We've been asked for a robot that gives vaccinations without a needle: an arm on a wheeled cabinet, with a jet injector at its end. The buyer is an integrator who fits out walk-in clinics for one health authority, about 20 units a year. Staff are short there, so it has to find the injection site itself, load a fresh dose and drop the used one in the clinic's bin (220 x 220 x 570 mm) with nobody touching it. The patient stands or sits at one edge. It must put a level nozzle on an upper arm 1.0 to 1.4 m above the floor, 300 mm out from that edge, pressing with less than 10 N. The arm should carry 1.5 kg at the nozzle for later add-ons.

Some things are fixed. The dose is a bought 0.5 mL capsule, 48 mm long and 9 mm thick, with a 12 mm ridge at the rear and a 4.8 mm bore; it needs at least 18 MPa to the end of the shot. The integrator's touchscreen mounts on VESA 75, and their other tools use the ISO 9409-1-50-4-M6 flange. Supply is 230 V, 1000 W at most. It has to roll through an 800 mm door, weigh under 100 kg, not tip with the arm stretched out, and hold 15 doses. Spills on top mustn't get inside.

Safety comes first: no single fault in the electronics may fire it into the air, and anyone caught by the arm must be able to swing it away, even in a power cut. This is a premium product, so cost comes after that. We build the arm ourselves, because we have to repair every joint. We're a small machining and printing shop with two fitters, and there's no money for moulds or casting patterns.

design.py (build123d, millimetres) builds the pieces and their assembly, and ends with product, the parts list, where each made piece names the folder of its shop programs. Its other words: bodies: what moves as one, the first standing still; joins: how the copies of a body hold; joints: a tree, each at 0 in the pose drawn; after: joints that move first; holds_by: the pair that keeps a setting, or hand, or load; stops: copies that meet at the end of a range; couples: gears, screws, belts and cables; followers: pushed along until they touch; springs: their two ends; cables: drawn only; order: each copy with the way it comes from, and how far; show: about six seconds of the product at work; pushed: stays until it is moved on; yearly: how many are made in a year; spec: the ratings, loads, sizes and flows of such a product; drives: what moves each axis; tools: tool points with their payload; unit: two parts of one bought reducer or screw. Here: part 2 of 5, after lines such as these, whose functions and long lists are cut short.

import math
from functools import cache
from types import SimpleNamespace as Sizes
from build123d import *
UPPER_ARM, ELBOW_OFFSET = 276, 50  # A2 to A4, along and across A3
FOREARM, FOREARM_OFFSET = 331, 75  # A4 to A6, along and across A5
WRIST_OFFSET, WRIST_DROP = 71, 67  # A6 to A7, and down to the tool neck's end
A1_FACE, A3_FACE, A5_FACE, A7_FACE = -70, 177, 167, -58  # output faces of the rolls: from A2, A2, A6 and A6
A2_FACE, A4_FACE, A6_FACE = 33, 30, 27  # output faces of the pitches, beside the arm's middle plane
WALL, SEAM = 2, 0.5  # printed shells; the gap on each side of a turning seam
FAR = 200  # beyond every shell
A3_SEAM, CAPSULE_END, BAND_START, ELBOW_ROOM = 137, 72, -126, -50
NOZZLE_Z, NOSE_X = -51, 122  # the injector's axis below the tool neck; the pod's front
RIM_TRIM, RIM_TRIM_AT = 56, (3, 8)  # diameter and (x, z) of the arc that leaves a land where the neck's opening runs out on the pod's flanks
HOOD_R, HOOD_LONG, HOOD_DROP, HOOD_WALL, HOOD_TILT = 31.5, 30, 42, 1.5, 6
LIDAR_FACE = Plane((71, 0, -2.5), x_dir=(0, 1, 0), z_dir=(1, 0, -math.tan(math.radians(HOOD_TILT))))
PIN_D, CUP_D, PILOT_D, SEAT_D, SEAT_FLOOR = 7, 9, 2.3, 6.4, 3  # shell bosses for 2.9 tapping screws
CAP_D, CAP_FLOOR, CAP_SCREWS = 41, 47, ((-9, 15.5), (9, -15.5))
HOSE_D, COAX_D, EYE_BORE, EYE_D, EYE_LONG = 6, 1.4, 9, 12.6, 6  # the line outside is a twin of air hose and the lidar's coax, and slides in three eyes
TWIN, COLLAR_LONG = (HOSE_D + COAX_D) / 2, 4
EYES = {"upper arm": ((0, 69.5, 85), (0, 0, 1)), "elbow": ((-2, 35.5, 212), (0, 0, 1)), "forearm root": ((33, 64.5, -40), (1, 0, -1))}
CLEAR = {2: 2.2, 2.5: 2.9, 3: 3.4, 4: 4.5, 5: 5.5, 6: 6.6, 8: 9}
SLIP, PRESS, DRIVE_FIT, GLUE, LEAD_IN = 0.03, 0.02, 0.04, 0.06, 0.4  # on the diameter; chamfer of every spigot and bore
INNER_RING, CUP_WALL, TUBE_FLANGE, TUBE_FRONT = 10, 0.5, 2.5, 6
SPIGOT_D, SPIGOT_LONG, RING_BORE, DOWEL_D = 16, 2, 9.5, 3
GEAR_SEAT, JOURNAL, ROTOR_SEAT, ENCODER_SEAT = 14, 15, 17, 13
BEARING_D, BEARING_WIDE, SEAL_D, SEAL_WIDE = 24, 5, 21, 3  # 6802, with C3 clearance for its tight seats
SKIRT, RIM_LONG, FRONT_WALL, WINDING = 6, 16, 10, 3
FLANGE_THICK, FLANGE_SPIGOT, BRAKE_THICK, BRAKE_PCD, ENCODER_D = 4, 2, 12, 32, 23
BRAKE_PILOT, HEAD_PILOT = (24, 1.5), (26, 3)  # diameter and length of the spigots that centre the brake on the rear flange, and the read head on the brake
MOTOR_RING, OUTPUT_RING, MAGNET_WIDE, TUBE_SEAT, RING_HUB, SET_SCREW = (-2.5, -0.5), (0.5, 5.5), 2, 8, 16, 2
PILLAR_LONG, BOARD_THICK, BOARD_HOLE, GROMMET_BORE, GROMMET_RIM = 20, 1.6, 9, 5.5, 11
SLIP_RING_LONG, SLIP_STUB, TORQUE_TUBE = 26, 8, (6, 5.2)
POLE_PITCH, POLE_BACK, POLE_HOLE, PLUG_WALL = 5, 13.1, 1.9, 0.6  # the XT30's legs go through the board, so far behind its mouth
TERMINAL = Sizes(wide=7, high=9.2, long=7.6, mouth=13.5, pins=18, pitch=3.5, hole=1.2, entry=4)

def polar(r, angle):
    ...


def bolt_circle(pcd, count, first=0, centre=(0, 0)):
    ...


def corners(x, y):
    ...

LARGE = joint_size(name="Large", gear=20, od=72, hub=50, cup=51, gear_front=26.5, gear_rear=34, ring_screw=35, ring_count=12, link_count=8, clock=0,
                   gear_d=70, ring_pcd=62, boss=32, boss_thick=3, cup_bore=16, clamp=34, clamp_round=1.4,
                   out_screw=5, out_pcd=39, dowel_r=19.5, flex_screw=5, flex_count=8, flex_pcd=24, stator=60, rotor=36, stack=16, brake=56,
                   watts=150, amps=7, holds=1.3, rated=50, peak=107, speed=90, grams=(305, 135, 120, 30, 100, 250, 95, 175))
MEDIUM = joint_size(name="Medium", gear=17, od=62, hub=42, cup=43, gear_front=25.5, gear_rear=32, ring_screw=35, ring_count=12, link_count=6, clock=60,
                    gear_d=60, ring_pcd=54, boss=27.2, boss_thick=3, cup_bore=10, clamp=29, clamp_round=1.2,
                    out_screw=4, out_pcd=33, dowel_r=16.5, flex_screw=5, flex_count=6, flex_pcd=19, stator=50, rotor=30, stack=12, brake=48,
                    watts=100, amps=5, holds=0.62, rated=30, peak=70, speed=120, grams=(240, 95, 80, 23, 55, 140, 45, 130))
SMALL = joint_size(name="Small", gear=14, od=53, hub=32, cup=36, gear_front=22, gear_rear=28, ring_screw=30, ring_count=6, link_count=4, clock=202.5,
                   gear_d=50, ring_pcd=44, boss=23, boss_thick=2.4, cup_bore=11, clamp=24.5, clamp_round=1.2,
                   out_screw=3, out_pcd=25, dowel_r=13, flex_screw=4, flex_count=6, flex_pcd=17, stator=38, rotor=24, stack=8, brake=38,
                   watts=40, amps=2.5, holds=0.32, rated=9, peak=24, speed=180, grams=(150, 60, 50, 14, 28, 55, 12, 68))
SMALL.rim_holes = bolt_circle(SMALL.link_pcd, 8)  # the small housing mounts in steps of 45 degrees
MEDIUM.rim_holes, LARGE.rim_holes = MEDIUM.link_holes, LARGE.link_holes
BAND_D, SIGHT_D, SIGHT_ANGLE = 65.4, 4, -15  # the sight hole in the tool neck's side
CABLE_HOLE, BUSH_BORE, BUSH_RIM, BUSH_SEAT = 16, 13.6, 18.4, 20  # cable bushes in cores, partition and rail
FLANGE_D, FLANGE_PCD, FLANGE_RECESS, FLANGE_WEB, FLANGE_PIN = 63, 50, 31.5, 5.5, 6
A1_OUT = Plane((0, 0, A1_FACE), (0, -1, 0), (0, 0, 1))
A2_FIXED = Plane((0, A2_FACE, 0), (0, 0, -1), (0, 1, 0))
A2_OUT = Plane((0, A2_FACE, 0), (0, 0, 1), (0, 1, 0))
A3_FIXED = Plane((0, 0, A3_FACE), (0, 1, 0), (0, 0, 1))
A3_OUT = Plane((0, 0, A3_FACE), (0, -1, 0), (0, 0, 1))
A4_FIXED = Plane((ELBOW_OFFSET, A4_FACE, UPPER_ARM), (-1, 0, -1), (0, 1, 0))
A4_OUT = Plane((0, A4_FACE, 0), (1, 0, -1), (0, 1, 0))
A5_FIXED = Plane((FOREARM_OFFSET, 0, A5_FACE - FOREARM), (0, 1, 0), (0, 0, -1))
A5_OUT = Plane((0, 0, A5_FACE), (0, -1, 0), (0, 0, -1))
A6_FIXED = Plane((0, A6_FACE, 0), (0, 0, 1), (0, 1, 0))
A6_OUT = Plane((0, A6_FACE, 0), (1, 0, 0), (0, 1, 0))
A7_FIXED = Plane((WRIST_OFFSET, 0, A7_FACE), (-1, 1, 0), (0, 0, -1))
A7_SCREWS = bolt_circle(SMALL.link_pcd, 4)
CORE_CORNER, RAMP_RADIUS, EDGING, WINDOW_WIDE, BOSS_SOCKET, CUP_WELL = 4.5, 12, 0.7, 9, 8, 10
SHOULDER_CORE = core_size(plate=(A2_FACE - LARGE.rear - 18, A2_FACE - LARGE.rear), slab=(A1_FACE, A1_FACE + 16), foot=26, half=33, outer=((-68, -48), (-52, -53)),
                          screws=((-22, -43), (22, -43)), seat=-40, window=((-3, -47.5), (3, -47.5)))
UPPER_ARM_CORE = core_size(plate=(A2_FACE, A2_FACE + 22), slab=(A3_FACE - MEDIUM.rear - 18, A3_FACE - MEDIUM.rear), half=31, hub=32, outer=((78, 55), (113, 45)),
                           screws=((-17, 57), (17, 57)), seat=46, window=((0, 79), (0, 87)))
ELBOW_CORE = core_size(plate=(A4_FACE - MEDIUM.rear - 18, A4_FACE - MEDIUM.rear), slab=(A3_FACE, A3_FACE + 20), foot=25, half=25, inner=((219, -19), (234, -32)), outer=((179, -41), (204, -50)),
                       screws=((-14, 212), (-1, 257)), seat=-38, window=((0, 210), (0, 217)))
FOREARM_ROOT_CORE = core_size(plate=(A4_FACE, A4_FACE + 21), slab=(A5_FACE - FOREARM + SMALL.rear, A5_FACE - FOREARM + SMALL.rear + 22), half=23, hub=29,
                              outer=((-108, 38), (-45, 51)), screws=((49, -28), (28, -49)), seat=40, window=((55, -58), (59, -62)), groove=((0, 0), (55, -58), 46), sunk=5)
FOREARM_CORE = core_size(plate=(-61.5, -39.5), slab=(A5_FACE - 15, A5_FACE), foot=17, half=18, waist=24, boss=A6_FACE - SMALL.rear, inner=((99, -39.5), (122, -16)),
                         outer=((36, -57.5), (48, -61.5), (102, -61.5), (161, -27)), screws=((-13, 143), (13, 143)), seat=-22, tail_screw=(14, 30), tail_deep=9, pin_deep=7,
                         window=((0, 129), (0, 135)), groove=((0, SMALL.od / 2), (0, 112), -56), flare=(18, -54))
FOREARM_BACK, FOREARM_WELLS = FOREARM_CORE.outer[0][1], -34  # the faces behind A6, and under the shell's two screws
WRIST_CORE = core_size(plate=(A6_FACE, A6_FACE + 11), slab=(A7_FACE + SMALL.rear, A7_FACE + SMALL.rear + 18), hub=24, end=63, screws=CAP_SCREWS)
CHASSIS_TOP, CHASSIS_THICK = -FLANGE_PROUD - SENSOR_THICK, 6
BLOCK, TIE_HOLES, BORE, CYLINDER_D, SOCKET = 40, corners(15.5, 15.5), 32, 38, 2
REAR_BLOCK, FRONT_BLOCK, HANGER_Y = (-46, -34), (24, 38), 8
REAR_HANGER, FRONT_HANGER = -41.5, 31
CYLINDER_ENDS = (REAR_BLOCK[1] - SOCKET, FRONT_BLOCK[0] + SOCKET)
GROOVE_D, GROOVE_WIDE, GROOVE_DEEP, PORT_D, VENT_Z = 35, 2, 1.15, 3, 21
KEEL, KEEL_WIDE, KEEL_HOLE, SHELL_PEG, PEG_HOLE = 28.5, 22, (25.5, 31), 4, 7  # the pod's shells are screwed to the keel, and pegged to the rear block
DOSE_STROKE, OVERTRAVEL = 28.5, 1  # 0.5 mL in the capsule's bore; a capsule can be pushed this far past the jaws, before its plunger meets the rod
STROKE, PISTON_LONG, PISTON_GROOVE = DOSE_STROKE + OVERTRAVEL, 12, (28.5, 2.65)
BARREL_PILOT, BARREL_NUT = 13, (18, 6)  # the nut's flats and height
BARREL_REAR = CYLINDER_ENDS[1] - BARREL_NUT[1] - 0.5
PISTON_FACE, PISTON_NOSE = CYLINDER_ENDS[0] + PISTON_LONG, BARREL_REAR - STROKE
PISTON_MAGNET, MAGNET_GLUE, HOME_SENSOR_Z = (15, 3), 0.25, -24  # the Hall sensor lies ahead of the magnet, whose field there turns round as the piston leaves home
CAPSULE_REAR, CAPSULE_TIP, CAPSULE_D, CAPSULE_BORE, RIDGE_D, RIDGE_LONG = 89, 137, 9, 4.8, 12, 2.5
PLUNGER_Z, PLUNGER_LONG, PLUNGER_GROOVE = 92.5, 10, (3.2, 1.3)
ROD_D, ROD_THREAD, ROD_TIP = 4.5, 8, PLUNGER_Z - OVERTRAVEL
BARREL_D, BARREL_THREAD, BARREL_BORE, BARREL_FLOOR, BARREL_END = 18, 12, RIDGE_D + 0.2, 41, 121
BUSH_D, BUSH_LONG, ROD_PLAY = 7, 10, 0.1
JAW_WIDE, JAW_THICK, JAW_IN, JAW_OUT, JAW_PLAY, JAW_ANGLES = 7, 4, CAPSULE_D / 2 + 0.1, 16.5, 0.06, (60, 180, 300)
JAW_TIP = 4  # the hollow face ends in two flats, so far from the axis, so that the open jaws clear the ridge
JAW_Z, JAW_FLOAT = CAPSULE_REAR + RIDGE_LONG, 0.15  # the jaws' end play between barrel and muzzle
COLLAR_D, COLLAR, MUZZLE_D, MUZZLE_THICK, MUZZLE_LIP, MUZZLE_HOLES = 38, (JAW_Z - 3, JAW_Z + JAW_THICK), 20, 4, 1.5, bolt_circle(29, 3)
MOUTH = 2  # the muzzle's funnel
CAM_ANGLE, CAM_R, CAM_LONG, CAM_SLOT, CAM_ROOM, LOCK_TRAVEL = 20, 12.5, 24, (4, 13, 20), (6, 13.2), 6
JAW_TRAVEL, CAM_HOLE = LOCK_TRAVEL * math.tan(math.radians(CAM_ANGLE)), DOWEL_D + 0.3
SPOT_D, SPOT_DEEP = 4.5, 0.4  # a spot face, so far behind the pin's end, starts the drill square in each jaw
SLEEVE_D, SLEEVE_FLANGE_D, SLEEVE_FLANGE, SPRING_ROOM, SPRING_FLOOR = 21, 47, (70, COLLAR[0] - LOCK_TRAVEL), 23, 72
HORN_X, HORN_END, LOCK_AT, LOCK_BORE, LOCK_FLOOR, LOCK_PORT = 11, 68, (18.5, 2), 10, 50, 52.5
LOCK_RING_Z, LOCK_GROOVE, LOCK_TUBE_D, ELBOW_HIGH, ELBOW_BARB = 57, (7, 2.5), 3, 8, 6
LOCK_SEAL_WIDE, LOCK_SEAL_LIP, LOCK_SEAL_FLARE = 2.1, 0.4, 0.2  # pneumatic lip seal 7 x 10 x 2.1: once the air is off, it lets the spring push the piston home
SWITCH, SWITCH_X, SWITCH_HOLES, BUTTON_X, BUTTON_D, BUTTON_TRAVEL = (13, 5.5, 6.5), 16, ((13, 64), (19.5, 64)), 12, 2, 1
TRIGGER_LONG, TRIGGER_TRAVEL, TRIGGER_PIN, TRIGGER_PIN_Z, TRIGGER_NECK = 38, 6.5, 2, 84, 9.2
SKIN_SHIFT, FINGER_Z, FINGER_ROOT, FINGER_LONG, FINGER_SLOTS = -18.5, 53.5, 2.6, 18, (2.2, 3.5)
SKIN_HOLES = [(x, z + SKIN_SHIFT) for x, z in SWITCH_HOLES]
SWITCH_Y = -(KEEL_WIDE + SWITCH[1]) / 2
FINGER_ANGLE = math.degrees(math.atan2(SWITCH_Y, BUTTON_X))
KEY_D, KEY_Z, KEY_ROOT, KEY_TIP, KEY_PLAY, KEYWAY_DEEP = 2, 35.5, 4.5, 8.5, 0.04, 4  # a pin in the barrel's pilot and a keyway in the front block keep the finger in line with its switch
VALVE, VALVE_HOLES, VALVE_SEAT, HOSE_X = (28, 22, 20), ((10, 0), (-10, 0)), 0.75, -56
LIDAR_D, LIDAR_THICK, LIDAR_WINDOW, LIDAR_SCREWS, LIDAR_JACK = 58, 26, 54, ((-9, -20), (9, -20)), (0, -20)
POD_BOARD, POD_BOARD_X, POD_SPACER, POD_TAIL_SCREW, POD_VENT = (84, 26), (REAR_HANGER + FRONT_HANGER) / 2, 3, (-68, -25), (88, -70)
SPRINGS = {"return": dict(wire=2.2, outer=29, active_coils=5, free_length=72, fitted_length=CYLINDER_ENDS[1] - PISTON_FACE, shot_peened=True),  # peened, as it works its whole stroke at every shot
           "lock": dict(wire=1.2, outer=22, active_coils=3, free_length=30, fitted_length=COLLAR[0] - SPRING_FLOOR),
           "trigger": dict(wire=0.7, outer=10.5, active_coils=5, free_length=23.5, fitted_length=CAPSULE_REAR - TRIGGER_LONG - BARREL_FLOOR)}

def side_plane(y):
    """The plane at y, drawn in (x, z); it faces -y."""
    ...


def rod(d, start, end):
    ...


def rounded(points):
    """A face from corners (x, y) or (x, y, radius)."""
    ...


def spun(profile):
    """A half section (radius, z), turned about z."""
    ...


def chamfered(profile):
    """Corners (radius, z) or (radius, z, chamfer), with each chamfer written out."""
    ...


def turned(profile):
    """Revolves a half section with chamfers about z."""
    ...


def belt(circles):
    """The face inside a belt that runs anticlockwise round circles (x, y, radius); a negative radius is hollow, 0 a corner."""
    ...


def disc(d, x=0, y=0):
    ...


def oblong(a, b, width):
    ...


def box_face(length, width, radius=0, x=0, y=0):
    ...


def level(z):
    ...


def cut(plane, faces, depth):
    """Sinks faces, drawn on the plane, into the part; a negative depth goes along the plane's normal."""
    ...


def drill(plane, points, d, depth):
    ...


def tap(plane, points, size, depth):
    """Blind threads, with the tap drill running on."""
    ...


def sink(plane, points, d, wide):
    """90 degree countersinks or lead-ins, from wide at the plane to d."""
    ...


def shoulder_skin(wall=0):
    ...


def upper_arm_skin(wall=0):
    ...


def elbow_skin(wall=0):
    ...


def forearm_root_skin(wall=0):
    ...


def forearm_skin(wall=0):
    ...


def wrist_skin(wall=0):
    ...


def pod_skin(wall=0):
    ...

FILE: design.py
# ---------------------------------------------------------------- Bought pieces of the joints
def make_ring(outside, inside, low, high, chamfer=0.3):
    with BuildPart() as ring:
        turned([(inside / 2, low, chamfer), (outside / 2, low, chamfer), (outside / 2, high, chamfer), (inside / 2, high, chamfer)] if chamfer else
               [(inside / 2, low), (outside / 2, low), (outside / 2, high), (inside / 2, high)])
    return ring.part


def raceway(r):
    """The vee in which the crossed rollers run."""
    return [(r, -3), (r + 2, -5), (r, -7)]


def make_bearing_ring(outer):
    (r, face), middle = (9, BEARING_D / 2) if outer else (8.97, JOURNAL / 2), BEARING_WIDE / 2
    with BuildPart() as ring:
        turned([(r, 0), (r, middle - 1), (r + 1, middle), (r, middle + 1), (r, BEARING_WIDE), (face, BEARING_WIDE, 0.3), (face, 0, 0.3)])
    return ring.part


def make_output_outer_ring(j):
    r, boss, outside = j.hub / 2 + 0.03, j.hub / 2 + 3, (j.gear_d - SLIP) / 2
    with BuildPart() as ring:
        turned([(r, -SEAM), *raceway(r), (r, -INNER_RING + 0.5), (j.cup / 2 + 1, -INNER_RING + 0.5), (j.cup / 2 + 1, -j.gear_front),
                (outside, -j.gear_front, LEAD_IN), (outside, -j.head_seat, LEAD_IN), (boss, -j.head_seat), (boss, -SEAM)])
        drill(level(-j.head_seat), j.ring_holes, CLEAR[3], j.gear_front)
    return ring.part


def make_output_inner_ring(j):
    r, spigot = j.hub / 2, (SPIGOT_D - SLIP) / 2
    with BuildPart() as ring:
        turned([(RING_BORE / 2, SPIGOT_LONG, LEAD_IN), (spigot, SPIGOT_LONG, LEAD_IN), (spigot, 0), (r, 0), *raceway(r), (r, -INNER_RING),
                (j.cup_bore / 2, -INNER_RING, LEAD_IN), (j.cup_bore / 2, 0.5 - TUBE_FRONT), (RING_BORE / 2, 0.5 - TUBE_FRONT)])
        drill(level(0), j.out_holes, j.out_screw, INNER_RING)
        drill(level(0), [j.dowel], DOWEL_D - PRESS, 5)
        drill(level(-INNER_RING), j.flex_holes, j.flex_screw, -8.5)
    return ring.part


def make_flexspline(j):
    """Only its thick boss is clamped; the diaphragm stands clear of the output ring."""
    r, seat = j.cup / 2, j.flex_seat
    with BuildPart() as cup:
        turned([(j.cup_bore / 2, -INNER_RING), (j.boss / 2, -INNER_RING), (j.boss / 2, CUP_WALL - seat), (r, CUP_WALL - seat, 0.3), (r, -j.gear_rear),
                (r - CUP_WALL, -j.gear_rear), (r - CUP_WALL, -seat), (j.cup_bore / 2, -seat, LEAD_IN)])
        drill(level(-INNER_RING), j.flex_holes, CLEAR[j.flex_screw], j.boss_thick)
    return cup.part


def make_circular_spline(j):
    with BuildPart() as spline:
        add(make_ring(j.gear_d - SLIP, j.cup + 0.2, -j.gear_rear, -j.gear_front, LEAD_IN))
        drill(level(-j.gear_front), j.ring_holes, CLEAR[3], j.gear_rear)
    return spline.part


def make_wave_generator(j):
    return make_ring(j.cup - 1.2, GEAR_SEAT, -j.gear_rear, -j.gear_front)


def make_stator(j):
    """The laminated stack, with a winding head at each end."""
    front, back = -j.motor_front - WINDING, -j.motor_front - WINDING - j.stack
    bore, outside, head = j.rotor / 2 + 0.4, (j.stator - GLUE) / 2, WINDING - 0.5
    with BuildPart() as stator:
        turned([(bore, front), (bore + 1, front), (bore + 1, front + head, 0.8), (outside - 1.5, front + head, 0.8), (outside - 1.5, front), (outside, front, 0.3),
                (outside, back, 0.3), (outside - 1.5, back), (outside - 1.5, back - head, 0.8), (bore + 1, back - head, 0.8), (bore + 1, back), (bore, back)])
    return stator.part


def make_rotor(j):
    return make_ring(j.rotor, ROTOR_SEAT + GLUE, -j.motor_front - WINDING - j.stack, -j.motor_front - WINDING)


def make_brake_body(d):
    """Coil, springs and pressure plate; z = 0 lies on the rear flange."""
    with BuildPart() as body:
        turned([(10.1, 0), (d / 2, 0, 0.3), (d / 2, -BRAKE_THICK, 0.3), (10.1, -BRAKE_THICK), (10.1, -5.1), (14.1, -5.1), (14.1, -2.9), (10.1, -2.9)])
        drill(level(0), [(0, 0)], BRAKE_PILOT[0], BRAKE_PILOT[1] + 0.2)
        drill(level(-BRAKE_THICK), [(0, 0)], HEAD_PILOT[0], -HEAD_PILOT[1] - 0.2)
        drill(level(0), SMALL.brake_holes, 2.7, BRAKE_THICK)
    return body.part


def make_brake_disc():
    with BuildPart() as hub:
        turned([(GEAR_SEAT / 2, -0.5, 0.3), (10, -0.5), (10, -3), (14, -3), (14, -5), (10, -5), (10, -8.5), (GEAR_SEAT / 2, -8.5, 0.3)])
    return hub.part


def make_encoder_head():
    """Reads both magnet rings, from an aluminium carrier whose spigot centres it in the brake; z = 0 lies on the brake."""
    bore, pilot = ENCODER_D / 2 + 0.4, (HEAD_PILOT[0] - SLIP) / 2
    with BuildPart() as head:
        turned([(bore, HEAD_PILOT[1]), (pilot, HEAD_PILOT[1], 0.3), (pilot, 0), (19, 0), (19, -3), (13.5, -3), (13.5, -6), (bore, -6)])
        drill(level(0), SMALL.brake_holes, 2.7, 3)
    return head.part


SET_SCREW_Z = (MAGNET_WIDE - sum(OUTPUT_RING)) / 2
SET_SCREW_SEAT = Plane((RING_HUB / 2, 0, SET_SCREW_Z), (0, 1, 0), (1, 0, 0))


def make_output_encoder_ring():
    """Its hub has a set screw, so that it comes off again and lets the gear out; z = 0 lies on the brake."""
    front, back = (-z for z in OUTPUT_RING)
    with BuildPart() as ring:
        turned([(TUBE_SEAT / 2, front, 0.15), (RING_HUB / 2, front, 0.3), (RING_HUB / 2, back + MAGNET_WIDE), (ENCODER_D / 2, back + MAGNET_WIDE, 0.3),
                (ENCODER_D / 2, back, 0.3), (TUBE_SEAT / 2, back)])
        drill(SET_SCREW_SEAT, [(0, 0)], SET_SCREW, RING_HUB / 2)
    return ring.part


def make_slip_ring_body():
    """z = 0 lies on the joint's output face, and the body on its spigot."""
    with BuildPart() as body:
        add(make_cylinder_unit(SPIGOT_D - GLUE, SPIGOT_LONG, SPIGOT_LONG + SLIP_RING_LONG))
        drill(level(SPIGOT_LONG), [(0, 0)], TORQUE_TUBE[1], -SLIP_STUB)
    return body.part


def make_cable_bush():
    """Keeps a cable off the edge of its hole; z = 0 lies on the face round that hole."""
    r = (CABLE_HOLE - GLUE) / 2
    with BuildPart() as bush:
        turned([(BUSH_BORE / 2, -5), (r, -5, LEAD_IN), (r, 0), (BUSH_RIM / 2, 0), (BUSH_RIM / 2, 0.8), (BUSH_BORE / 2, 0.8, 0.7)])
    return bush.part


def make_board_grommet():
    """z = 0 lies on the driver board."""
    r, rim, under = BOARD_HOLE / 2, GROMMET_RIM / 2, -BOARD_THICK
    with BuildPart() as grommet:
        turned([(GROMMET_BORE / 2, under - 1.4, 0.5), (rim, under - 1.4, 0.8), (rim, under), (r, under), (r, 0), (rim, 0), (rim, 0.8), (GROMMET_BORE / 2, 0.8, 0.6)])
    return grommet.part


def make_terminal():
    """The wires go in at the origin, on the board, from +x."""
    t = TERMINAL
    with BuildPart() as block:
        extrude(box_face(t.long, t.wide, x=-t.long / 2), t.high)
        drill(Plane.YZ, bolt_circle(t.pitch, 2, 0, (0, t.entry)), 2.6, 1)
        drill(level(t.high), bolt_circle(t.pitch, 2, 90, (t.mouth - t.pins, 0)), 2.6, 1)
    return block.part


def plug_section(p, wall):
    return Plane.YZ * rounded([(y * (p.wide / 2 - wall), p.high / 2 + z * (p.high / 2 - wall), 0.4 if y > 0 else 0.8) for y, z in corners(1, 1)])


def make_socket(p):
    """Its mouth is at the origin, on the board, and faces +x; the rounder side keys it."""
    with BuildPart() as socket:
        extrude(box_face(p.long, p.wide, x=-p.long / 2), p.high)
        extrude(plug_section(p, PLUG_WALL), p.nose, dir=(-1, 0, 0), mode=Mode.SUBTRACT)
    return socket.part


def make_plug(p):
    with BuildPart() as plug:
        extrude(plug_section(p, PLUG_WALL), p.nose, dir=(-1, 0, 0))
        extrude(plug_section(p, 0.2), p.grip, dir=(1, 0, 0))
    return plug.part


def make_pillar():
    with BuildPart() as pillar:
        with BuildSketch():
            RegularPolygon(2.5, 6, major_radius=False)
        extrude(amount=PILLAR_LONG)
        extrude(disc(2.5), -10)
        drill(level(PILLAR_LONG), [(0, 0)], 2.5, 7)
    return pillar.part


# ---------------------------------------------------------------- Link cores
def foot_outline(c):
    """Round on the joint's output, and as wide as the beam where it meets it."""
    root, back = beam_faces(c, c.slab[0])[1], c.plate[0]
    return belt([(0, 0, c.foot), (-c.half, root, 0), (-c.half, back, 0), (c.half, back, 0), (c.half, root, 0)])


def ring_outline(x, r, half, back):
    """A ring about (x, 0) that a neck joins to the plate."""
    wide = half + CORE_CORNER
    y = math.sqrt((r + CORE_CORNER) ** 2 - wide ** 2)
    return belt([(x, 0, r), (x + wide, y, -CORE_CORNER), (x + half, back, 0), (x - half, back, 0), (x - wide, y, -CORE_CORNER)])


def shoulder_core_outlines():
    c = SHOULDER_CORE
    plate = belt([(-c.half, c.slab[0], 0), (c.half, c.slab[0], 0), (c.half + 12, c.slab[1], -12), (0, 0, LARGE.rim_d / 2), (-c.half - 12, c.slab[1], -12)])
    return plate, foot_outline(c)


def upper_arm_core_outlines():
    c = UPPER_ARM_CORE
    plate = belt([(0, 0, c.hub), (c.half + 40, 70, -40), (c.half, c.slab[1], 0), (-c.half, c.slab[1], 0), (-c.half - 40, 70, -40)])
    return plate, ring_outline(0, MEDIUM.rim_d / 2, c.half, c.plate[1])


def elbow_core_outlines():
    c = ELBOW_CORE
    plate = belt([(-c.half, c.slab[0], 0), (c.half, c.slab[0], 0), (c.half + 24, 213, -24), (ELBOW_OFFSET, UPPER_ARM, MEDIUM.rim_d / 2), (60 - c.half, 228, 60)])
    return plate, foot_outline(c)


def forearm_root_core_outlines():
    c, x = FOREARM_ROOT_CORE, FOREARM_OFFSET
    plate = belt([(0, 0, c.hub), (x - c.half - 16, c.slab[1], -16), (x - c.half, c.slab[0], 0), (x + c.half, c.slab[0], 0), (x + c.half - 38, -82, 38)])
    return plate, ring_outline(x, SMALL.rim_d / 2, c.half, c.plate[1])


def forearm_core_outlines():
    c = FOREARM_CORE
    side = [(c.waist + 12, 30, -12), (c.waist - 20, 130, 20), (c.half + 20, c.slab[0], -20), (c.half, c.slab[1], 0)]
    plate = belt([(0, 0, SMALL.rim_d / 2), *side, *((-x, z, r) for x, z, r in reversed(side))])
    return plate, foot_outline(c)


def wrist_core_outlines(end=WRIST_CORE.end):
    c, r, (low, high) = WRIST_CORE, SMALL.rim_d / 2, WRIST_CORE.slab
    plate = belt([(0, 0, c.hub), (42, -8, 9), (62, low - 9, -9), (end, low, 0), (end, high, 0), (62, high + 9, -9), (42, 10, 9)])
    inner = WRIST_OFFSET - math.sqrt((r + CORE_CORNER) ** 2 - (c.plate[0] - CORE_CORNER) ** 2)
    ring = belt([(WRIST_OFFSET, 0, r), (c.end, c.plate[1], 0), (inner, c.plate[1], 0), (inner, c.plate[0], 0), (inner, c.plate[0] - CORE_CORNER, -CORE_CORNER)])
    return plate, ring


def side_outline(*faces):
    """What lies between two faces of a beam, in (y, z)."""
    first, second = ([(face[0][1], -2 * FAR), *((y, z, RAMP_RADIUS) for z, y in face if len(face) > 1), (face[-1][1], 2 * FAR)] for face in faces)
    return rounded(first + second[::-1])


def behind(c):
    """All that lies outside a beam's outer face."""
    return side_outline(c.outer, ((0, 2 * c.outer[0][1]),))


def core_body(c, plate, slab):
    """Beam and foot or ring, with the harness's window and groove. The foot or ring stands toward y = 0."""
    outer = max(c.plate, key=abs)
    extrude(level(c.slab[0]) * slab, thickness(c.slab), dir=(0, 0, 1))
    add(Solid.extrude(side_plane(-FAR) * plate, (0, 2 * FAR, 0)) & Solid.extrude(Plane.YZ.offset(-FAR) * side_outline(c.inner, c.outer), (2 * FAR, 0, 0)))
    extrude(Plane.YZ * behind(c), FAR, both=True, mode=Mode.SUBTRACT)
    if c.groove:
        cut(side_plane(c.groove[2]), [oblong(*c.groove[:2], WINDOW_WIDE)], outer - c.groove[2])
    if c.window:
        cut(side_plane(outer), [oblong(*c.window, WINDOW_WIDE)], -outer)


def face_at(points, z):
    """The y of a beam's face at that height, leaving out the blends."""
    z = min(max(z, points[0][0]), points[-1][0])
    return next((a + (b - a) * (z - low) / (high - low) for (low, a), (high, b) in zip(points, points[1:]) if z <= high), points[0][1])


def beam_faces(c, z):
    """The beam's lower and upper y at that height."""
    return sorted(face_at(points, z) for points in (c.outer, c.inner))


def shell_holes(c):
    """For the shells' screws, with sockets that locate the cover's bosses."""
    drill(side_plane(c.plate[0]), c.screws, CLEAR[3], c.seat - c.plate[0])
    drill(side_plane(c.seat), c.screws, BOSS_SOCKET, max(c.plate[1], 0) - c.seat)


def output_holes(j, frame, thick):
    """Where a core sits on a joint's output: pilot bore, six screws and the dowel."""
    drill(frame, [(0, 0)], SPIGOT_D, -thick)
    sink(frame.reverse(), [(0, 0)], SPIGOT_D, SPIGOT_D + 2 * LEAD_IN)
    drill(frame, j.out_holes, CLEAR[j.out_screw], -thick)
    drill(frame, [j.dowel], DOWEL_D + PRESS, -thick)


def housing_holes(j, frame, thick, screws=None, pin_deep=None):
    """Where a core carries a joint's housing: pilot bore, screws and the dowel that clocks it."""
    face = frame.offset(-j.rear)
    drill(face, [(0, 0)], j.od, thick)
    sink(face, [(0, 0)], j.od, j.od + 2 * LEAD_IN)
    drill(face, screws or j.link_holes, CLEAR[3], thick)
    drill(face, [j.clock_pin], DOWEL_D + PRESS, pin_deep or thick)


def thickness(pair):
    return pair[1] - pair[0]


def shell_stud(j, frame):
    """On the far side of a ring: where the shell's screw goes in."""
    return frame.origin.X, frame.origin.Z - frame.z_dir.Z * (j.rear + 4)


def make_shoulder_core():
    c = SHOULDER_CORE
    with BuildPart() as core:
        core_body(c, *shoulder_core_outlines())
        output_holes(LARGE, A1_OUT, thickness(c.slab))
        housing_holes(LARGE, A2_FIXED, thickness(c.plate))
        shell_holes(c)
    return core.part


def make_upper_arm_core():
    c = UPPER_ARM_CORE
    with BuildPart() as core:
        core_body(c, *upper_arm_core_outlines())
        output_holes(LARGE, A2_OUT, thickness(c.plate))
        housing_holes(MEDIUM, A3_FIXED, thickness(c.slab))
        shell_holes(c)
        drill(side_plane(c.plate[0]), c.screws, SEAT_D, SEAT_FLOOR)
        drill(side_plane(-MEDIUM.rim_d / 2), [shell_stud(MEDIUM, A3_FIXED)], 3, 7)
    return core.part


def make_elbow_core():
    c = ELBOW_CORE
    with BuildPart() as core:
        core_body(c, *elbow_core_outlines())
        output_holes(MEDIUM, A3_OUT, thickness(c.slab))
        housing_holes(MEDIUM, A4_FIXED, thickness(c.plate))
        shell_holes(c)
    return core.part


def make_forearm_root_core():
    c = FOREARM_ROOT_CORE
    with BuildPart() as core:
        core_body(c, *forearm_root_core_outlines())
        output_holes(MEDIUM, A4_OUT, thickness(c.plate))
        drill(A4_OUT.offset(thickness(c.plate)), [(0, 0)], BUSH_SEAT, c.sunk)
        housing_holes(SMALL, A5_FIXED, thickness(c.slab))
        shell_holes(c)
        drill(side_plane(c.plate[0]), c.screws, SEAT_D, SEAT_FLOOR)
        drill(side_plane(-SMALL.rim_d / 2), [shell_stud(SMALL, A5_FIXED)], 3, 7)
    return core.part


def make_grommet(c):
    """Grommet strip, laid round a core's cable window."""
    with BuildPart() as strip:
        extrude(side_plane(0) * (oblong(*c.window, WINDOW_WIDE - GLUE) - oblong(*c.window, WINDOW_WIDE - 2 * EDGING)), FAR, both=True)
        extrude(Plane.YZ * side_outline(c.inner, c.outer), FAR, both=True, mode=Mode.INTERSECT)
        if c.groove and c.groove[1] == c.window[0]:
            cut(side_plane(c.groove[2]), [oblong(*c.groove[:2], WINDOW_WIDE + 2)], FAR)
    return strip.part


def make_forearm_core():
    """Cranked to the far side, so that the wrist can fold past it; it is no thinner in the crank than in the beam."""
    c = FOREARM_CORE
    with BuildPart() as core:
        core_body(c, *forearm_core_outlines())
        extrude(side_plane(c.plate[1]) * disc(SMALL.rim_d), c.boss - c.plate[1], dir=(0, 1, 0))
        output_holes(SMALL, A5_OUT, thickness(c.slab))
        housing_holes(SMALL, A6_FIXED, c.boss - FOREARM_BACK, pin_deep=c.pin_deep)
        shell_holes(c)
        drill(side_plane(FOREARM_WELLS), c.screws, CUP_WELL, -FAR)
        drill(side_plane(c.flare[1]), c.groove[:1], c.flare[0], -FAR)  # where the wires part to their plugs
        tap(side_plane(FOREARM_BACK), [c.tail_screw], 3, c.tail_deep)
    return core.part


def make_wrist_core():
    c = WRIST_CORE
    with BuildPart() as core:
        core_body(c, *wrist_core_outlines())
        output_holes(SMALL, A6_OUT, thickness(c.plate))
        housing_holes(SMALL, A7_FIXED, thickness(c.slab), A7_SCREWS)
        drill(level(c.slab[0]), [(WRIST_OFFSET, 0)], SMALL.rim_d + 1, c.hub)
        drill(side_plane(c.plate[0]), c.screws, 2.5, thickness(c.plate))
        drill(side_plane(-SMALL.rim_d / 2), [shell_stud(SMALL, A7_FIXED)], 3, 7)
    return core.part


# ---------------------------------------------------------------- Shells: each link's skin, hollowed and parted into a far and a near half
def far_side(*line):
    """All on the far side of a parting line of (y, z), with z rising."""
    return Solid.extrude(Plane.YZ.offset(-FAR) * rounded([(-FAR, -2 * FAR), (line[0][0], -2 * FAR), *line, (line[-1][0], 2 * FAR), (-FAR, 2 * FAR)]), (2 * FAR, 0, 0))


def posts(points, d, y0, y1):
    return [rod(d, (x, y0, z), (x, y1, z)) for x, z in points]


def half_shell(skin, parting, near, bosses=()):
    add(skin())
    add(skin(WALL).cut(*bosses) if bosses else skin(WALL), mode=Mode.SUBTRACT)
    add(parting, mode=Mode.SUBTRACT if near else Mode.INTERSECT)


def screw_wells(points, y):
    """Wells from the far side, for screws that clamp the shell on the core's face at y."""
    drill(side_plane(y), points, CLEAR[3], -SEAT_FLOOR)
    drill(side_plane(y - SEAT_FLOOR), points, SEAT_D, -FAR)


def screw_pins(points, y, parting):
    """The near half's bosses, down to the core's face at y."""
    add(posts(points, PIN_D, y, parting + 1))
    drill(side_plane(y), points, PILOT_D, 12)


def stud_seat(j, frame):
    """A sunk seat for the screw that goes into a core's ring."""
    at, ring = [shell_stud(j, frame)], side_plane(-j.rim_d / 2)
    drill(ring, at, CLEAR[3], -10)
    drill(ring.offset(1.5), at, SEAT_D, -10)


def stud_pad(j, frame):
    return posts([shell_stud(j, frame)], 8, -FAR, -j.rim_d / 2)


def eye_plane(link):
    at, along = EYES[link]
    return Plane(at, x_dir=(0, 1, 0), z_dir=along)


def hose_eye(link):
    """Closed, with round edges: the line slides through it either way as the joints turn, and can't pull out."""
    bore, outside, half = EYE_BORE / 2, EYE_D / 2, EYE_LONG / 2
    extrude(eye_plane(link) * (belt([(0, 0, outside - 0.3), (-7, 4.5, 0), (-7, -4.5, 0)]) - disc(EYE_BORE + 1)), half - 1, both=True)
    add(eye_plane(link) * spun([(r, z, 0.8) for r, z in ((bore, -half), (outside, -half), (outside, half), (bore, half))]))


def make_line_collar():
    """Clamped on the line beyond the last eye, so that the weight can't pull the bow before the pod taut"""
    with BuildPart() as collar:
        extrude(disc(EYE_BORE + 2) - belt([(0, 0, HOSE_D / 2 + 0.02), (0, TWIN, COAX_D / 2 + 0.1)]), COLLAR_LONG, dir=(0, 0, 1))
    return collar.part


def floor_opening(c, plate):
    """The core's plate closes the floor of a side cover."""
    cut(side_plane(c.plate[0] - 20), [Face(plate.outer_wire().offset_2d(SEAM))], 20 + 8)


def lip(z, x, inside):
    return [Pos(x, 0, 0) * spun([(inside / 2, z - WALL), (50, z - WALL), (50, z + WALL), (inside / 2, z + WALL)])]


MIDDLE = far_side((0, 0))
UPPER_ARM_PARTING = far_side((28, 84), (19, 93), (0, 93))
FOREARM_ROOT_PARTING = far_side((0, -100), (A4_FACE - SEAM, -64))
FOREARM_PARTING = far_side((FOREARM_BACK, 98), (-2, 138))
WRIST_PARTING = Solid.extrude(level(-FAR) * rounded([(-FAR, -FAR), (FAR, -FAR), (FAR, 0), (WRIST_OFFSET, 0), (WRIST_OFFSET, A6_FACE - SEAM), (-FAR, A6_FACE - SEAM)]), (0, 0, 2 * FAR))


def make_shoulder_shell():
    c = SHOULDER_CORE
    with BuildPart() as shell:
        half_shell(shoulder_skin, MIDDLE, False, posts(c.screws, CUP_D, -FAR, c.plate[0]))
        screw_wells(c.screws, c.plate[0])
    return shell.part


def make_shoulder_cover():
    c = SHOULDER_CORE
    with BuildPart() as cover:
        half_shell(shoulder_skin, MIDDLE, True, posts(c.screws, PIN_D, -5, FAR))
        screw_pins(c.screws, c.seat, 0)
        drill(A2_FIXED, [(0, 0)], LARGE.gear_d + 1.5, 5)
    return cover.part


def make_upper_arm_shell():
    with BuildPart() as shell:
        half_shell(upper_arm_skin, UPPER_ARM_PARTING, False, stud_pad(MEDIUM, A3_FIXED))
        stud_seat(MEDIUM, A3_FIXED)
    return shell.part


def make_upper_arm_cover():
    c = UPPER_ARM_CORE
    with BuildPart() as cover:
        half_shell(upper_arm_skin, UPPER_ARM_PARTING, True, posts(c.screws, PIN_D, c.seat, FAR))
        floor_opening(c, upper_arm_core_outlines()[0])
        drill(side_plane(c.seat), c.screws, PILOT_D, 8)
        hose_eye("upper arm")
    return cover.part


def make_elbow_shell():
    c = ELBOW_CORE
    with BuildPart() as shell:
        half_shell(elbow_skin, MIDDLE, False, posts(c.screws, CUP_D, -FAR, c.plate[0]))
        screw_wells(c.screws, c.plate[0])
    return shell.part


def make_elbow_cover():
    c = ELBOW_CORE
    with BuildPart() as cover:
        half_shell(elbow_skin, MIDDLE, True, posts(c.screws, PIN_D, -5, FAR))
        screw_pins(c.screws, c.seat, 0)
        drill(A4_FIXED, [(0, 0)], MEDIUM.gear_d + 1.5, 5)
        hose_eye("elbow")
    return cover.part


def make_forearm_root_shell():
    with BuildPart() as shell:
        half_shell(forearm_root_skin, FOREARM_ROOT_PARTING, False, stud_pad(SMALL, A5_FIXED) + lip(BAND_START, FOREARM_OFFSET, BAND_D + 0.6))
        stud_seat(SMALL, A5_FIXED)
    return shell.part


def make_forearm_root_cover():
    c = FOREARM_ROOT_CORE
    with BuildPart() as cover:
        half_shell(forearm_root_skin, FOREARM_ROOT_PARTING, True, posts(c.screws, PIN_D, c.seat, FAR) + lip(BAND_START, FOREARM_OFFSET, BAND_D + 0.6))
        floor_opening(c, forearm_root_core_outlines()[0] & box_face(2 * FAR, 190))
        drill(side_plane(c.seat), c.screws, PILOT_D, 10)
        hose_eye("forearm root")
    return cover.part


def make_forearm_shell():
    c = FOREARM_CORE
    bosses = posts(c.screws, CUP_D, -FAR, FOREARM_WELLS) + posts([c.tail_screw], CUP_D, -FAR, FOREARM_BACK) + lip(A5_FACE, 0, BAND_D + 1)
    with BuildPart() as shell:
        half_shell(forearm_skin, FOREARM_PARTING, False, bosses)
        screw_wells(c.screws, FOREARM_WELLS)
        screw_wells([c.tail_screw], FOREARM_BACK)
    return shell.part


def make_forearm_cover():
    c = FOREARM_CORE
    with BuildPart() as cover:
        half_shell(forearm_skin, FOREARM_PARTING, True, posts(c.screws, PIN_D, -5, FAR) + lip(A5_FACE, 0, BAND_D + 1))
        screw_pins(c.screws, c.seat, -2)
        drill(A6_FIXED, [(0, 0)], SMALL.gear_d + 1.5, 5)
    return cover.part


def make_wrist_shell():
    with BuildPart() as shell:
        half_shell(wrist_skin, WRIST_PARTING, False, stud_pad(SMALL, A7_FIXED))
        cut(level(WRIST_CORE.slab[1] + SEAM), [box_face(20, 12.5, 2, 49, A6_FACE)], 50)  # slides down past the core's neck
        stud_seat(SMALL, A7_FIXED)
    return shell.part


def make_wrist_cover():
    c, seat = WRIST_CORE, side_plane(CAP_FLOOR)
    with BuildPart() as cover:
        half_shell(wrist_skin, WRIST_PARTING, True, posts([(0, 0)], CAP_D + 5, CAP_FLOOR - WALL, FAR) + posts(c.screws, PIN_D, c.plate[1], FAR))
        floor_opening(c, wrist_core_outlines()[0] & box_face(108, FAR))
        drill(seat, [(0, 0)], CAP_D + 1.5, 10)
        drill(seat, [(0, 0)], 26, -WALL)
        drill(seat, c.screws, CLEAR[2.5], c.plate[1] - CAP_FLOOR)
        drill(seat, c.screws, 5, -3)
    return cover.part


CAP_MAGNETS = [(x, -z) for x, z in CAP_SCREWS]


def make_wrist_cap():
    """Two magnets hold it on the heads of the cover's screws"""
    with BuildPart() as cap:
        with BuildSketch(Plane.XZ):
            with BuildLine():
                Polyline((0, 4.2), (0, 0), (CAP_D / 2, 0), (CAP_D / 2, 2.6))
                TangentArc((0, 4.2), (CAP_D / 2, 2.6), tangent=(1, 0))
            make_face()
        revolve(axis=Axis.Z)
        drill(level(0), CAP_MAGNETS, 3.2, -1.5)
    return cap.part


POD_KEEL_SCREW = (KEEL_HOLE[1], NOZZLE_Z - KEEL_HOLE[0])

def keel_boss(side):
    """Its end is chamfered, to clear the keel's root."""
    seat = Plane((POD_KEEL_SCREW[0], side * KEEL_WIDE / 2, POD_KEEL_SCREW[1]), z_dir=(0, side, 0))
    return [seat * spun(chamfered([(0, 0), (CUP_D / 2, 0, 1.5), (CUP_D / 2, FAR), (0, FAR)]))]


def pod_half(near, bosses):
    """Half of the pod, with the lidar's window, and the openings for tool flange, hose and muzzle."""
    add(pod_skin())
    add(pod_skin(WALL).cut(*bosses), mode=Mode.SUBTRACT)
    extrude(LIDAR_FACE.offset(-0.3) * (disc(2 * HOOD_R - 1) - disc(LIDAR_WINDOW)), HOOD_WALL - 0.3, dir=-LIDAR_FACE.z_dir)
    drill(LIDAR_FACE.offset(0.2), [(0, 0)], LIDAR_WINDOW, HOOD_WALL + 0.3)
    drill(level(10), [(0, 0)], FLANGE_D + 1.5, 10 - CHASSIS_TOP)
    drill(side_plane(-FLANGE_D), [RIM_TRIM_AT], RIM_TRIM, 2 * FLANGE_D)
    drill(level(10), [(HOSE_X, 0)], EYE_BORE + 0.4, 25)
    add(MIDDLE, mode=Mode.SUBTRACT if near else Mode.INTERSECT)


def make_pod_near_shell():
    peg = [(REAR_HANGER, NOZZLE_Z)]
    with BuildPart() as shell:
        pod_half(True, keel_boss(1) + posts([POD_TAIL_SCREW], PIN_D, -5, FAR) + posts(peg, PIN_D, BLOCK / 2, FAR))
        add(posts(peg, SHELL_PEG - 0.2, BLOCK / 2 - PEG_HOLE + 2, BLOCK / 2))
        drill(side_plane(KEEL_WIDE / 2), [POD_KEEL_SCREW], CLEAR[3], SEAT_FLOOR)
        drill(side_plane(KEEL_WIDE / 2 + SEAT_FLOOR), [POD_KEEL_SCREW], SEAT_D, FAR)
        drill(side_plane(0), [POD_TAIL_SCREW], PILOT_D, 12)
        drill(side_plane(0), [POD_VENT], PORT_D, FAR)  # lets the valves' exhaust out
    return shell.part


def make_pod_far_shell():
    with BuildPart() as shell:
        pod_half(False, keel_boss(-1) + posts([POD_TAIL_SCREW], CUP_D, -FAR, 5))
        screw_wells([POD_KEEL_SCREW], -KEEL_WIDE / 2)
        screw_wells([POD_TAIL_SCREW], 0)
    return shell.part


# ---------------------------------------------------------------- Injector; z runs to the nozzle and x down
HANGERS = [(z, y) for z in (REAR_HANGER, FRONT_HANGER) for y in (HANGER_Y, -HANGER_Y)]


def block_threads(z):
    """Two threads on top for the chassis, and one on the far side for the board."""
    tap(Plane((-BLOCK / 2, 0, z), (0, 1, 0), (-1, 0, 0)), [(HANGER_Y, 0), (-HANGER_Y, 0)], 3, 7)
    tap(side_plane(-BLOCK / 2), [(0, z)], 3, 7)


def make_rear_block():
    back, front = REAR_BLOCK
    with BuildPart() as block:
        extrude(level(back) * box_face(BLOCK, BLOCK, 3), front - back)
        drill(level(front), [(0, 0)], CYLINDER_D, SOCKET)
        cut(level(front - SOCKET), [disc(GROOVE_D + GROOVE_WIDE) - disc(GROOVE_D - GROOVE_WIDE)], GROOVE_DEEP)
        drill(level(front), [(0, 0)], PORT_D, front - back)
        drill(level(front), TIE_HOLES, CLEAR[4], front - back)
        tap(level(back), VALVE_HOLES, 3, -6)
        block_threads(REAR_HANGER)
        drill(side_plane(BLOCK / 2), [(0, REAR_HANGER)], SHELL_PEG, -PEG_HOLE)
    return block.part


def front_block_outline():
    h, k = BLOCK / 2, KEEL_WIDE / 2
    return rounded([(h, h, 3), (-h, h, 3), (-h, -h, 3), (h, -h, 3), (h, -k, 2.6), (KEEL, -k, 1), (KEEL, k, 1), (h, k, 2.6)])


def horn_outline():
    return box_face(KEEL - HORN_X, KEEL_WIDE, 1, (KEEL + HORN_X) / 2)


def keyway_outline():
    return oblong((-KEY_ROOT, 0), (-KEY_TIP, 0), KEY_D + KEY_PLAY)


def make_front_block():
    """Its horn is the lock's cylinder, and carries the lock's switch and the skin switch."""
    (back, front), far, near = FRONT_BLOCK, side_plane(-KEEL_WIDE / 2), side_plane(KEEL_WIDE / 2)
    with BuildPart() as block:
        extrude(level(back) * front_block_outline(), front - back)
        extrude(level(front) * horn_outline(), HORN_END - front)
        drill(level(back), [(0, 0)], CYLINDER_D, -SOCKET)
        drill(level(front), [(0, 0)], BARREL_PILOT, front - back)
        sink(level(front), [(0, 0)], BARREL_PILOT, BARREL_PILOT + 2 * LEAD_IN)
        cut(level(front), [keyway_outline()], KEYWAY_DEEP)
        drill(level(front), TIE_HOLES, 4, front - back)
        drill(level(HORN_END), [LOCK_AT], LOCK_BORE, HORN_END - LOCK_FLOOR)
        sink(level(HORN_END), [LOCK_AT], LOCK_BORE, LOCK_BORE + 1)
        drill(near, [(LOCK_AT[0], LOCK_PORT)], 3, LOCK_AT[1] - KEEL_WIDE / 2)
        tap(far, [*SWITCH_HOLES, *SKIN_HOLES], 2, 4)
        tap(far, [KEEL_HOLE], 3, 7)
        tap(near, [KEEL_HOLE], 3, -7)
        block_threads(FRONT_HANGER)
    return block.part


CYLINDER_PROFILE = [(BORE / 2, CYLINDER_ENDS[0], 0.5), ((CYLINDER_D - 0.05) / 2, CYLINDER_ENDS[0], 0.3), ((CYLINDER_D - 0.05) / 2, CYLINDER_ENDS[1], 0.3), (BORE / 2, CYLINDER_ENDS[1], 1)]


def make_cylinder():
    with BuildPart() as cylinder:
        turned(CYLINDER_PROFILE)
        drill(side_plane(-CYLINDER_D / 2), [(0, VENT_Z)], 2, CYLINDER_D / 2)
    return cylinder.part


PISTON_RING_Z = CYLINDER_ENDS[0] + PISTON_LONG / 2
PISTON_PROFILE = [(0, CYLINDER_ENDS[0] + 0.5), (12, CYLINDER_ENDS[0] + 0.5), (12, CYLINDER_ENDS[0]), (BORE / 2 - 0.05, CYLINDER_ENDS[0], 0.5), (BORE / 2 - 0.05, PISTON_FACE, 0.5),
                  (6.5, PISTON_FACE), (6.5, PISTON_NOSE, 0.5), (0, PISTON_NOSE)]


def make_piston():
    root, wide = PISTON_GROOVE
    with BuildPart() as piston:
        turned(PISTON_PROFILE)
        cut(level(PISTON_RING_Z + wide / 2), [disc(BORE) - disc(root)], wide)
        tap(level(PISTON_NOSE), [(0, 0)], 4, ROD_THREAD + 2)
        drill(level(CYLINDER_ENDS[0] + 0.5), [(0, 0)], PISTON_MAGNET[0] + MAGNET_GLUE, -PISTON_MAGNET[1])  # for the magnet that reports the piston home
    return piston.part


ROD_PROFILE = [(0, PISTON_NOSE - ROD_THREAD), (2, PISTON_NOSE - ROD_THREAD, 0.5), (2, PISTON_NOSE), (ROD_D / 2, PISTON_NOSE), (ROD_D / 2, ROD_TIP, 0.3), (0, ROD_TIP)]
ROD_RELIEF, BARREL_RELIEF = (3, 1.3), (10.6, 2)  # diameter and width of the thread reliefs


def make_piston_rod():
    with BuildPart() as piston_rod:
        turned(ROD_PROFILE)
        cut(level(PISTON_NOSE), [disc(ROD_D) - disc(ROD_RELIEF[0])], ROD_RELIEF[1])
    return piston_rod.part


PILOT_END, PILOT_CONE = CYLINDER_ENDS[1] + BARREL_RELIEF[1], 0.8
BARREL_PROFILE = [(BUSH_D / 2, BARREL_REAR, 0.3), (BARREL_THREAD / 2, BARREL_REAR, 0.8), (BARREL_THREAD / 2, PILOT_END), ((BARREL_PILOT - SLIP) / 2, PILOT_END + PILOT_CONE),
                  ((BARREL_PILOT - SLIP) / 2, FRONT_BLOCK[1]), (BARREL_D / 2 - 0.03, FRONT_BLOCK[1], LEAD_IN),
                  (BARREL_D / 2 - 0.03, COLLAR[0]), ((COLLAR_D - SLIP) / 2, COLLAR[0], 0.3), ((COLLAR_D - SLIP) / 2, COLLAR[1], LEAD_IN), (BARREL_BORE / 2, COLLAR[1], 0.3),
                  (BARREL_BORE / 2, BARREL_FLOOR), (2.75, BARREL_FLOOR), (2.75, BARREL_REAR + BUSH_LONG), (BUSH_D / 2, BARREL_REAR + BUSH_LONG)]
PIN_PLANE = Plane((BARREL_D / 2, 0, TRIGGER_PIN_Z), (0, 0, 1), (1, 0, 0))
KEY_PLANE = Plane((-BARREL_PILOT / 2, 0, KEY_Z), (0, 0, 1), (-1, 0, 0))


def cam_plane(angle):
    """At the front end of a slanted pin; z runs back along it."""
    lean, short = math.radians(CAM_ANGLE), JAW_THICK / 2 - 0.6
    return Plane((*polar(CAM_R - short * math.tan(lean), angle), JAW_Z + JAW_THICK / 2 + short), z_dir=(*polar(math.sin(lean), angle), -math.cos(lean)))


def jaw_slot(angle):
    return oblong((0, 0), polar(COLLAR_D / 2 + 1, angle), JAW_WIDE)


def cam_slot(angle):
    wide, inner, outer = CAM_SLOT
    return oblong(polar(inner, angle), polar(outer, angle), wide)


FINGER_PLANE = Plane((0, 0, FINGER_Z), (0, 0, 1), (*polar(1, FINGER_ANGLE), 0))
BARREL_SLOT = oblong((-OVERTRAVEL - 0.3, 0), (TRIGGER_TRAVEL + 0.3, 0), FINGER_SLOTS[0])
SLEEVE_SLOT = oblong((-OVERTRAVEL - LOCK_TRAVEL, 0), (TRIGGER_TRAVEL, 0), FINGER_SLOTS[1])


def make_barrel():
    """Its key pin sets the finger's slot in line with the skin switch."""
    with BuildPart() as barrel:
        turned(BARREL_PROFILE)
        cut(level(PILOT_END), [disc(BARREL_D) - disc(BARREL_RELIEF[0])], BARREL_RELIEF[1])
        cut(level(COLLAR[1]), [jaw_slot(angle) for angle in JAW_ANGLES], JAW_THICK)
        cut(level(COLLAR[1]), [cam_slot(angle) for angle in JAW_ANGLES], thickness(COLLAR))
        drill(level(COLLAR[1]), MUZZLE_HOLES, 3, thickness(COLLAR))
        drill(PIN_PLANE, [(0, 0)], TRIGGER_PIN - PRESS, BARREL_D / 2 - 4)
        drill(KEY_PLANE, [(0, 0)], KEY_D - PRESS, BARREL_PILOT / 2)
        cut(FINGER_PLANE, [BARREL_SLOT], -BARREL_D)
    return barrel.part


MUZZLE_FACE = COLLAR[1] + MUZZLE_THICK
MUZZLE_PROFILE = [(BARREL_BORE / 2, COLLAR[1], 0.3), (COLLAR_D / 2, COLLAR[1]), (COLLAR_D / 2, COLLAR[1] - MUZZLE_LIP, 0.3), (COLLAR_D / 2 + MUZZLE_LIP, COLLAR[1] - MUZZLE_LIP, 0.3),
                  (COLLAR_D / 2 + MUZZLE_LIP, MUZZLE_FACE, 1), (MUZZLE_D / 2, MUZZLE_FACE), (MUZZLE_D / 2, BARREL_END, 0.5), (BARREL_BORE / 2, BARREL_END, MOUTH)]
MUZZLE_WINDOWS = [polar(CAM_ROOM[1], angle) for angle in JAW_ANGLES]


def make_muzzle():
    """Covers the jaws and takes the shot's force from them; it comes off for cleaning."""
    with BuildPart() as muzzle:
        turned(MUZZLE_PROFILE)
        drill(level(MUZZLE_FACE), MUZZLE_HOLES, CLEAR[3], MUZZLE_THICK)
        drill(level(MUZZLE_FACE), MUZZLE_WINDOWS, CAM_ROOM[0], MUZZLE_THICK)
    return muzzle.part


LOCK_SLEEVE_PROFILE = [(BARREL_D / 2, FRONT_BLOCK[1], LEAD_IN), (SLEEVE_D / 2, FRONT_BLOCK[1], 0.3), (SLEEVE_D / 2, SLEEVE_FLANGE[0]), (SLEEVE_FLANGE_D / 2, SLEEVE_FLANGE[0], 0.3),
                       (SLEEVE_FLANGE_D / 2, SLEEVE_FLANGE[1], 3), (SPRING_ROOM / 2, SLEEVE_FLANGE[1], LEAD_IN), (SPRING_ROOM / 2, SPRING_FLOOR), (BARREL_D / 2, SPRING_FLOOR, LEAD_IN)]
LOCK_PISTON_PROFILE = [(0, LOCK_FLOOR), (3, LOCK_FLOOR, 0.3), (3, LOCK_PORT + 2), (LOCK_BORE / 2 - 0.03, LOCK_PORT + 2, 0.3), (LOCK_BORE / 2 - 0.03, SLEEVE_FLANGE[0], 0.5), (0, SLEEVE_FLANGE[0])]
TRIGGER_PROFILE = [(2.5, CAPSULE_REAR - TRIGGER_LONG), (RIDGE_D / 2, CAPSULE_REAR - TRIGGER_LONG, 0.3), (RIDGE_D / 2, CAPSULE_REAR, 0.3), (2.5, CAPSULE_REAR)]
TRIGGER_GROOVE = (TRIGGER_PIN_Z - TRIGGER_PIN / 2 - TRIGGER_TRAVEL, TRIGGER_PIN_Z + TRIGGER_PIN / 2 + OVERTRAVEL)
BUSH_PROFILE = [((ROD_D + ROD_PLAY) / 2, BARREL_REAR), ((BUSH_D + DRIVE_FIT) / 2, BARREL_REAR, 0.3), ((BUSH_D + DRIVE_FIT) / 2, BARREL_REAR + BUSH_LONG, 0.4),
                ((ROD_D + ROD_PLAY) / 2, BARREL_REAR + BUSH_LONG)]
JAW_FACES = (JAW_Z + JAW_FLOAT / 2, JAW_Z + JAW_THICK - JAW_FLOAT / 2)


def jaw_outline():
    return box_face(JAW_OUT - JAW_TIP, JAW_WIDE - JAW_PLAY, 0.5, (JAW_TIP + JAW_OUT) / 2) - disc(2 * JAW_IN)


def make_jaw():
    with BuildPart() as jaw:
        extrude(level(JAW_FACES[0]) * jaw_outline(), thickness(JAW_FACES))
        drill(cam_plane(0).offset(SPOT_DEEP), [(0, 0)], SPOT_D, JAW_THICK)
        drill(cam_plane(0), [(0, 0)], CAM_HOLE, -CAM_LONG)
    return jaw.part


def make_lock_sleeve():
    """It gets home, and presses the switch, only when all three jaws are shut."""
    with BuildPart() as sleeve:
        turned(LOCK_SLEEVE_PROFILE)
        for angle in JAW_ANGLES:
            drill(cam_plane(angle), [(0, 0)], DOWEL_D - PRESS, -2 * CAM_LONG)
        cut(FINGER_PLANE, [SLEEVE_SLOT], -SLEEVE_D)
    return sleeve.part


def make_lock_piston():
    root, wide = LOCK_GROOVE
    with BuildPart() as piston:
        turned(LOCK_PISTON_PROFILE)
        cut(level(LOCK_RING_Z + wide / 2), [disc(LOCK_BORE) - disc(root)], wide)
    return piston.part


def make_lock_seal():
    """Its lips face the air, and stand proud of groove and bore."""
    root, bore, heel = LOCK_GROOVE[0] / 2, LOCK_BORE / 2, LOCK_SEAL_WIDE / 2
    inner, outer = root - LOCK_SEAL_FLARE, bore + LOCK_SEAL_FLARE
    with BuildPart() as seal:
        turned([(inner, -heel), (inner + LOCK_SEAL_LIP, -heel), ((root + bore) / 2, 0), (outer - LOCK_SEAL_LIP, -heel), (outer, -heel), (bore - 0.1, 0), (bore - 0.1, heel), (root, heel), (root, 0)])
    return seal.part


def make_trigger_sleeve():
    """Feels the skin through the capsule, ejects the capsule, then keeps the jaws open until the next one pushes it back."""
    with BuildPart() as sleeve:
        turned(TRIGGER_PROFILE)
        cut(level(TRIGGER_GROOVE[1]), [disc(RIDGE_D + 1) - disc(TRIGGER_NECK)], thickness(TRIGGER_GROOVE))
        drill(FINGER_PLANE, [(0, 0)], TRIGGER_PIN - PRESS, -RIDGE_D)
    return sleeve.part


def make_guide_bush():
    with BuildPart() as bush:
        turned(BUSH_PROFILE)
    return bush.part


def make_spring(name):
    s = SPRINGS[name]
    return make_ring(s["outer"], s["outer"] - 2 * s["wire"], 0, s["fitted_length"], 0)


def make_capsule(bore=CAPSULE_BORE):
    """0.5 mL behind a 0.2 orifice; the jaws catch in front of its rear ridge."""
    r, ridge, floor = CAPSULE_D / 2, RIDGE_D / 2, PLUNGER_Z + PLUNGER_LONG + DOSE_STROKE
    inside = [(0.1, CAPSULE_TIP), (0.1, CAPSULE_TIP - 1), (1, floor), (bore / 2, floor), (bore / 2, CAPSULE_REAR)] if bore else [(0, CAPSULE_TIP), (0, CAPSULE_REAR)]
    with BuildPart() as capsule:
        turned([(ridge, CAPSULE_REAR, 0.3), (ridge, JAW_Z), (r, JAW_Z), (r, BARREL_END - 6.5), (ridge, BARREL_END - 5), (ridge, BARREL_END),
                (r, BARREL_END), (r, CAPSULE_TIP - 5), (3, CAPSULE_TIP), *inside])
    return capsule.part


PLUNGER_RING_Z = PLUNGER_Z + PLUNGER_LONG - 2


def make_plunger():
    """Rigid, and a close fit behind its O-ring."""
    root, wide = PLUNGER_GROOVE
    with BuildPart() as plunger:
        extrude(level(PLUNGER_Z) * disc(CAPSULE_BORE - 0.04), PLUNGER_LONG)
        cut(level(PLUNGER_RING_Z + wide / 2), [disc(CAPSULE_BORE) - disc(root)], wide)
    return plunger.part


VALVE_BARB = (7, VALVE[1] / 2 + 4, HOSE_X)


def make_valve():
    """Two valves on one block: one fires through the rear block's port, and the other feeds the lock from a barb."""
    back = REAR_BLOCK[0]
    with BuildPart() as valve:
        extrude(level(back) * box_face(*VALVE[:2], 2), -VALVE[2])
        add([rod(10, (-13, 0, HOSE_X), (-24, 0, HOSE_X)), rod(LOCK_TUBE_D + 1, (VALVE_BARB[0], 0, HOSE_X), VALVE_BARB)])
        add([rod(HOSE_D, (-16, 0, HOSE_X), (-25, 0, HOSE_X)), rod(PORT_D, (0, 0, back), (0, 0, back - 6))], mode=Mode.SUBTRACT)
        drill(level(back), [(0, 0)], 6.1, VALVE_SEAT)
        drill(level(back), VALVE_HOLES, 3.2, VALVE[2])
    return valve.part


def make_elbow_fitting():
    """z = 0 lies on its gasket; the barb points along y."""
    with BuildPart() as elbow:
        extrude(box_face(5, 5, 0.5), ELBOW_HIGH + 3)
        extrude(disc(3), -3)
        add(rod(LOCK_TUBE_D + 0.5, (0, 0, ELBOW_HIGH), (0, ELBOW_BARB, ELBOW_HIGH)))
        drill(level(-3), [(0, 0)], 1.2, -3 - ELBOW_HIGH)
    return elbow.part


def make_lock_switch():
    with BuildPart() as switch:
        extrude(level(HORN_END) * box_face(*SWITCH[:2], 0, SWITCH_X, SWITCH_Y), -SWITCH[2])
        drill(level(HORN_END), [(BUTTON_X, SWITCH_Y)], BUTTON_D + 0.1, 2.5)
        drill(side_plane(-KEEL_WIDE / 2), SWITCH_HOLES, CLEAR[2], -SWITCH[1])
    return switch.part


CHASSIS_NECK = HANGER_Y + 6
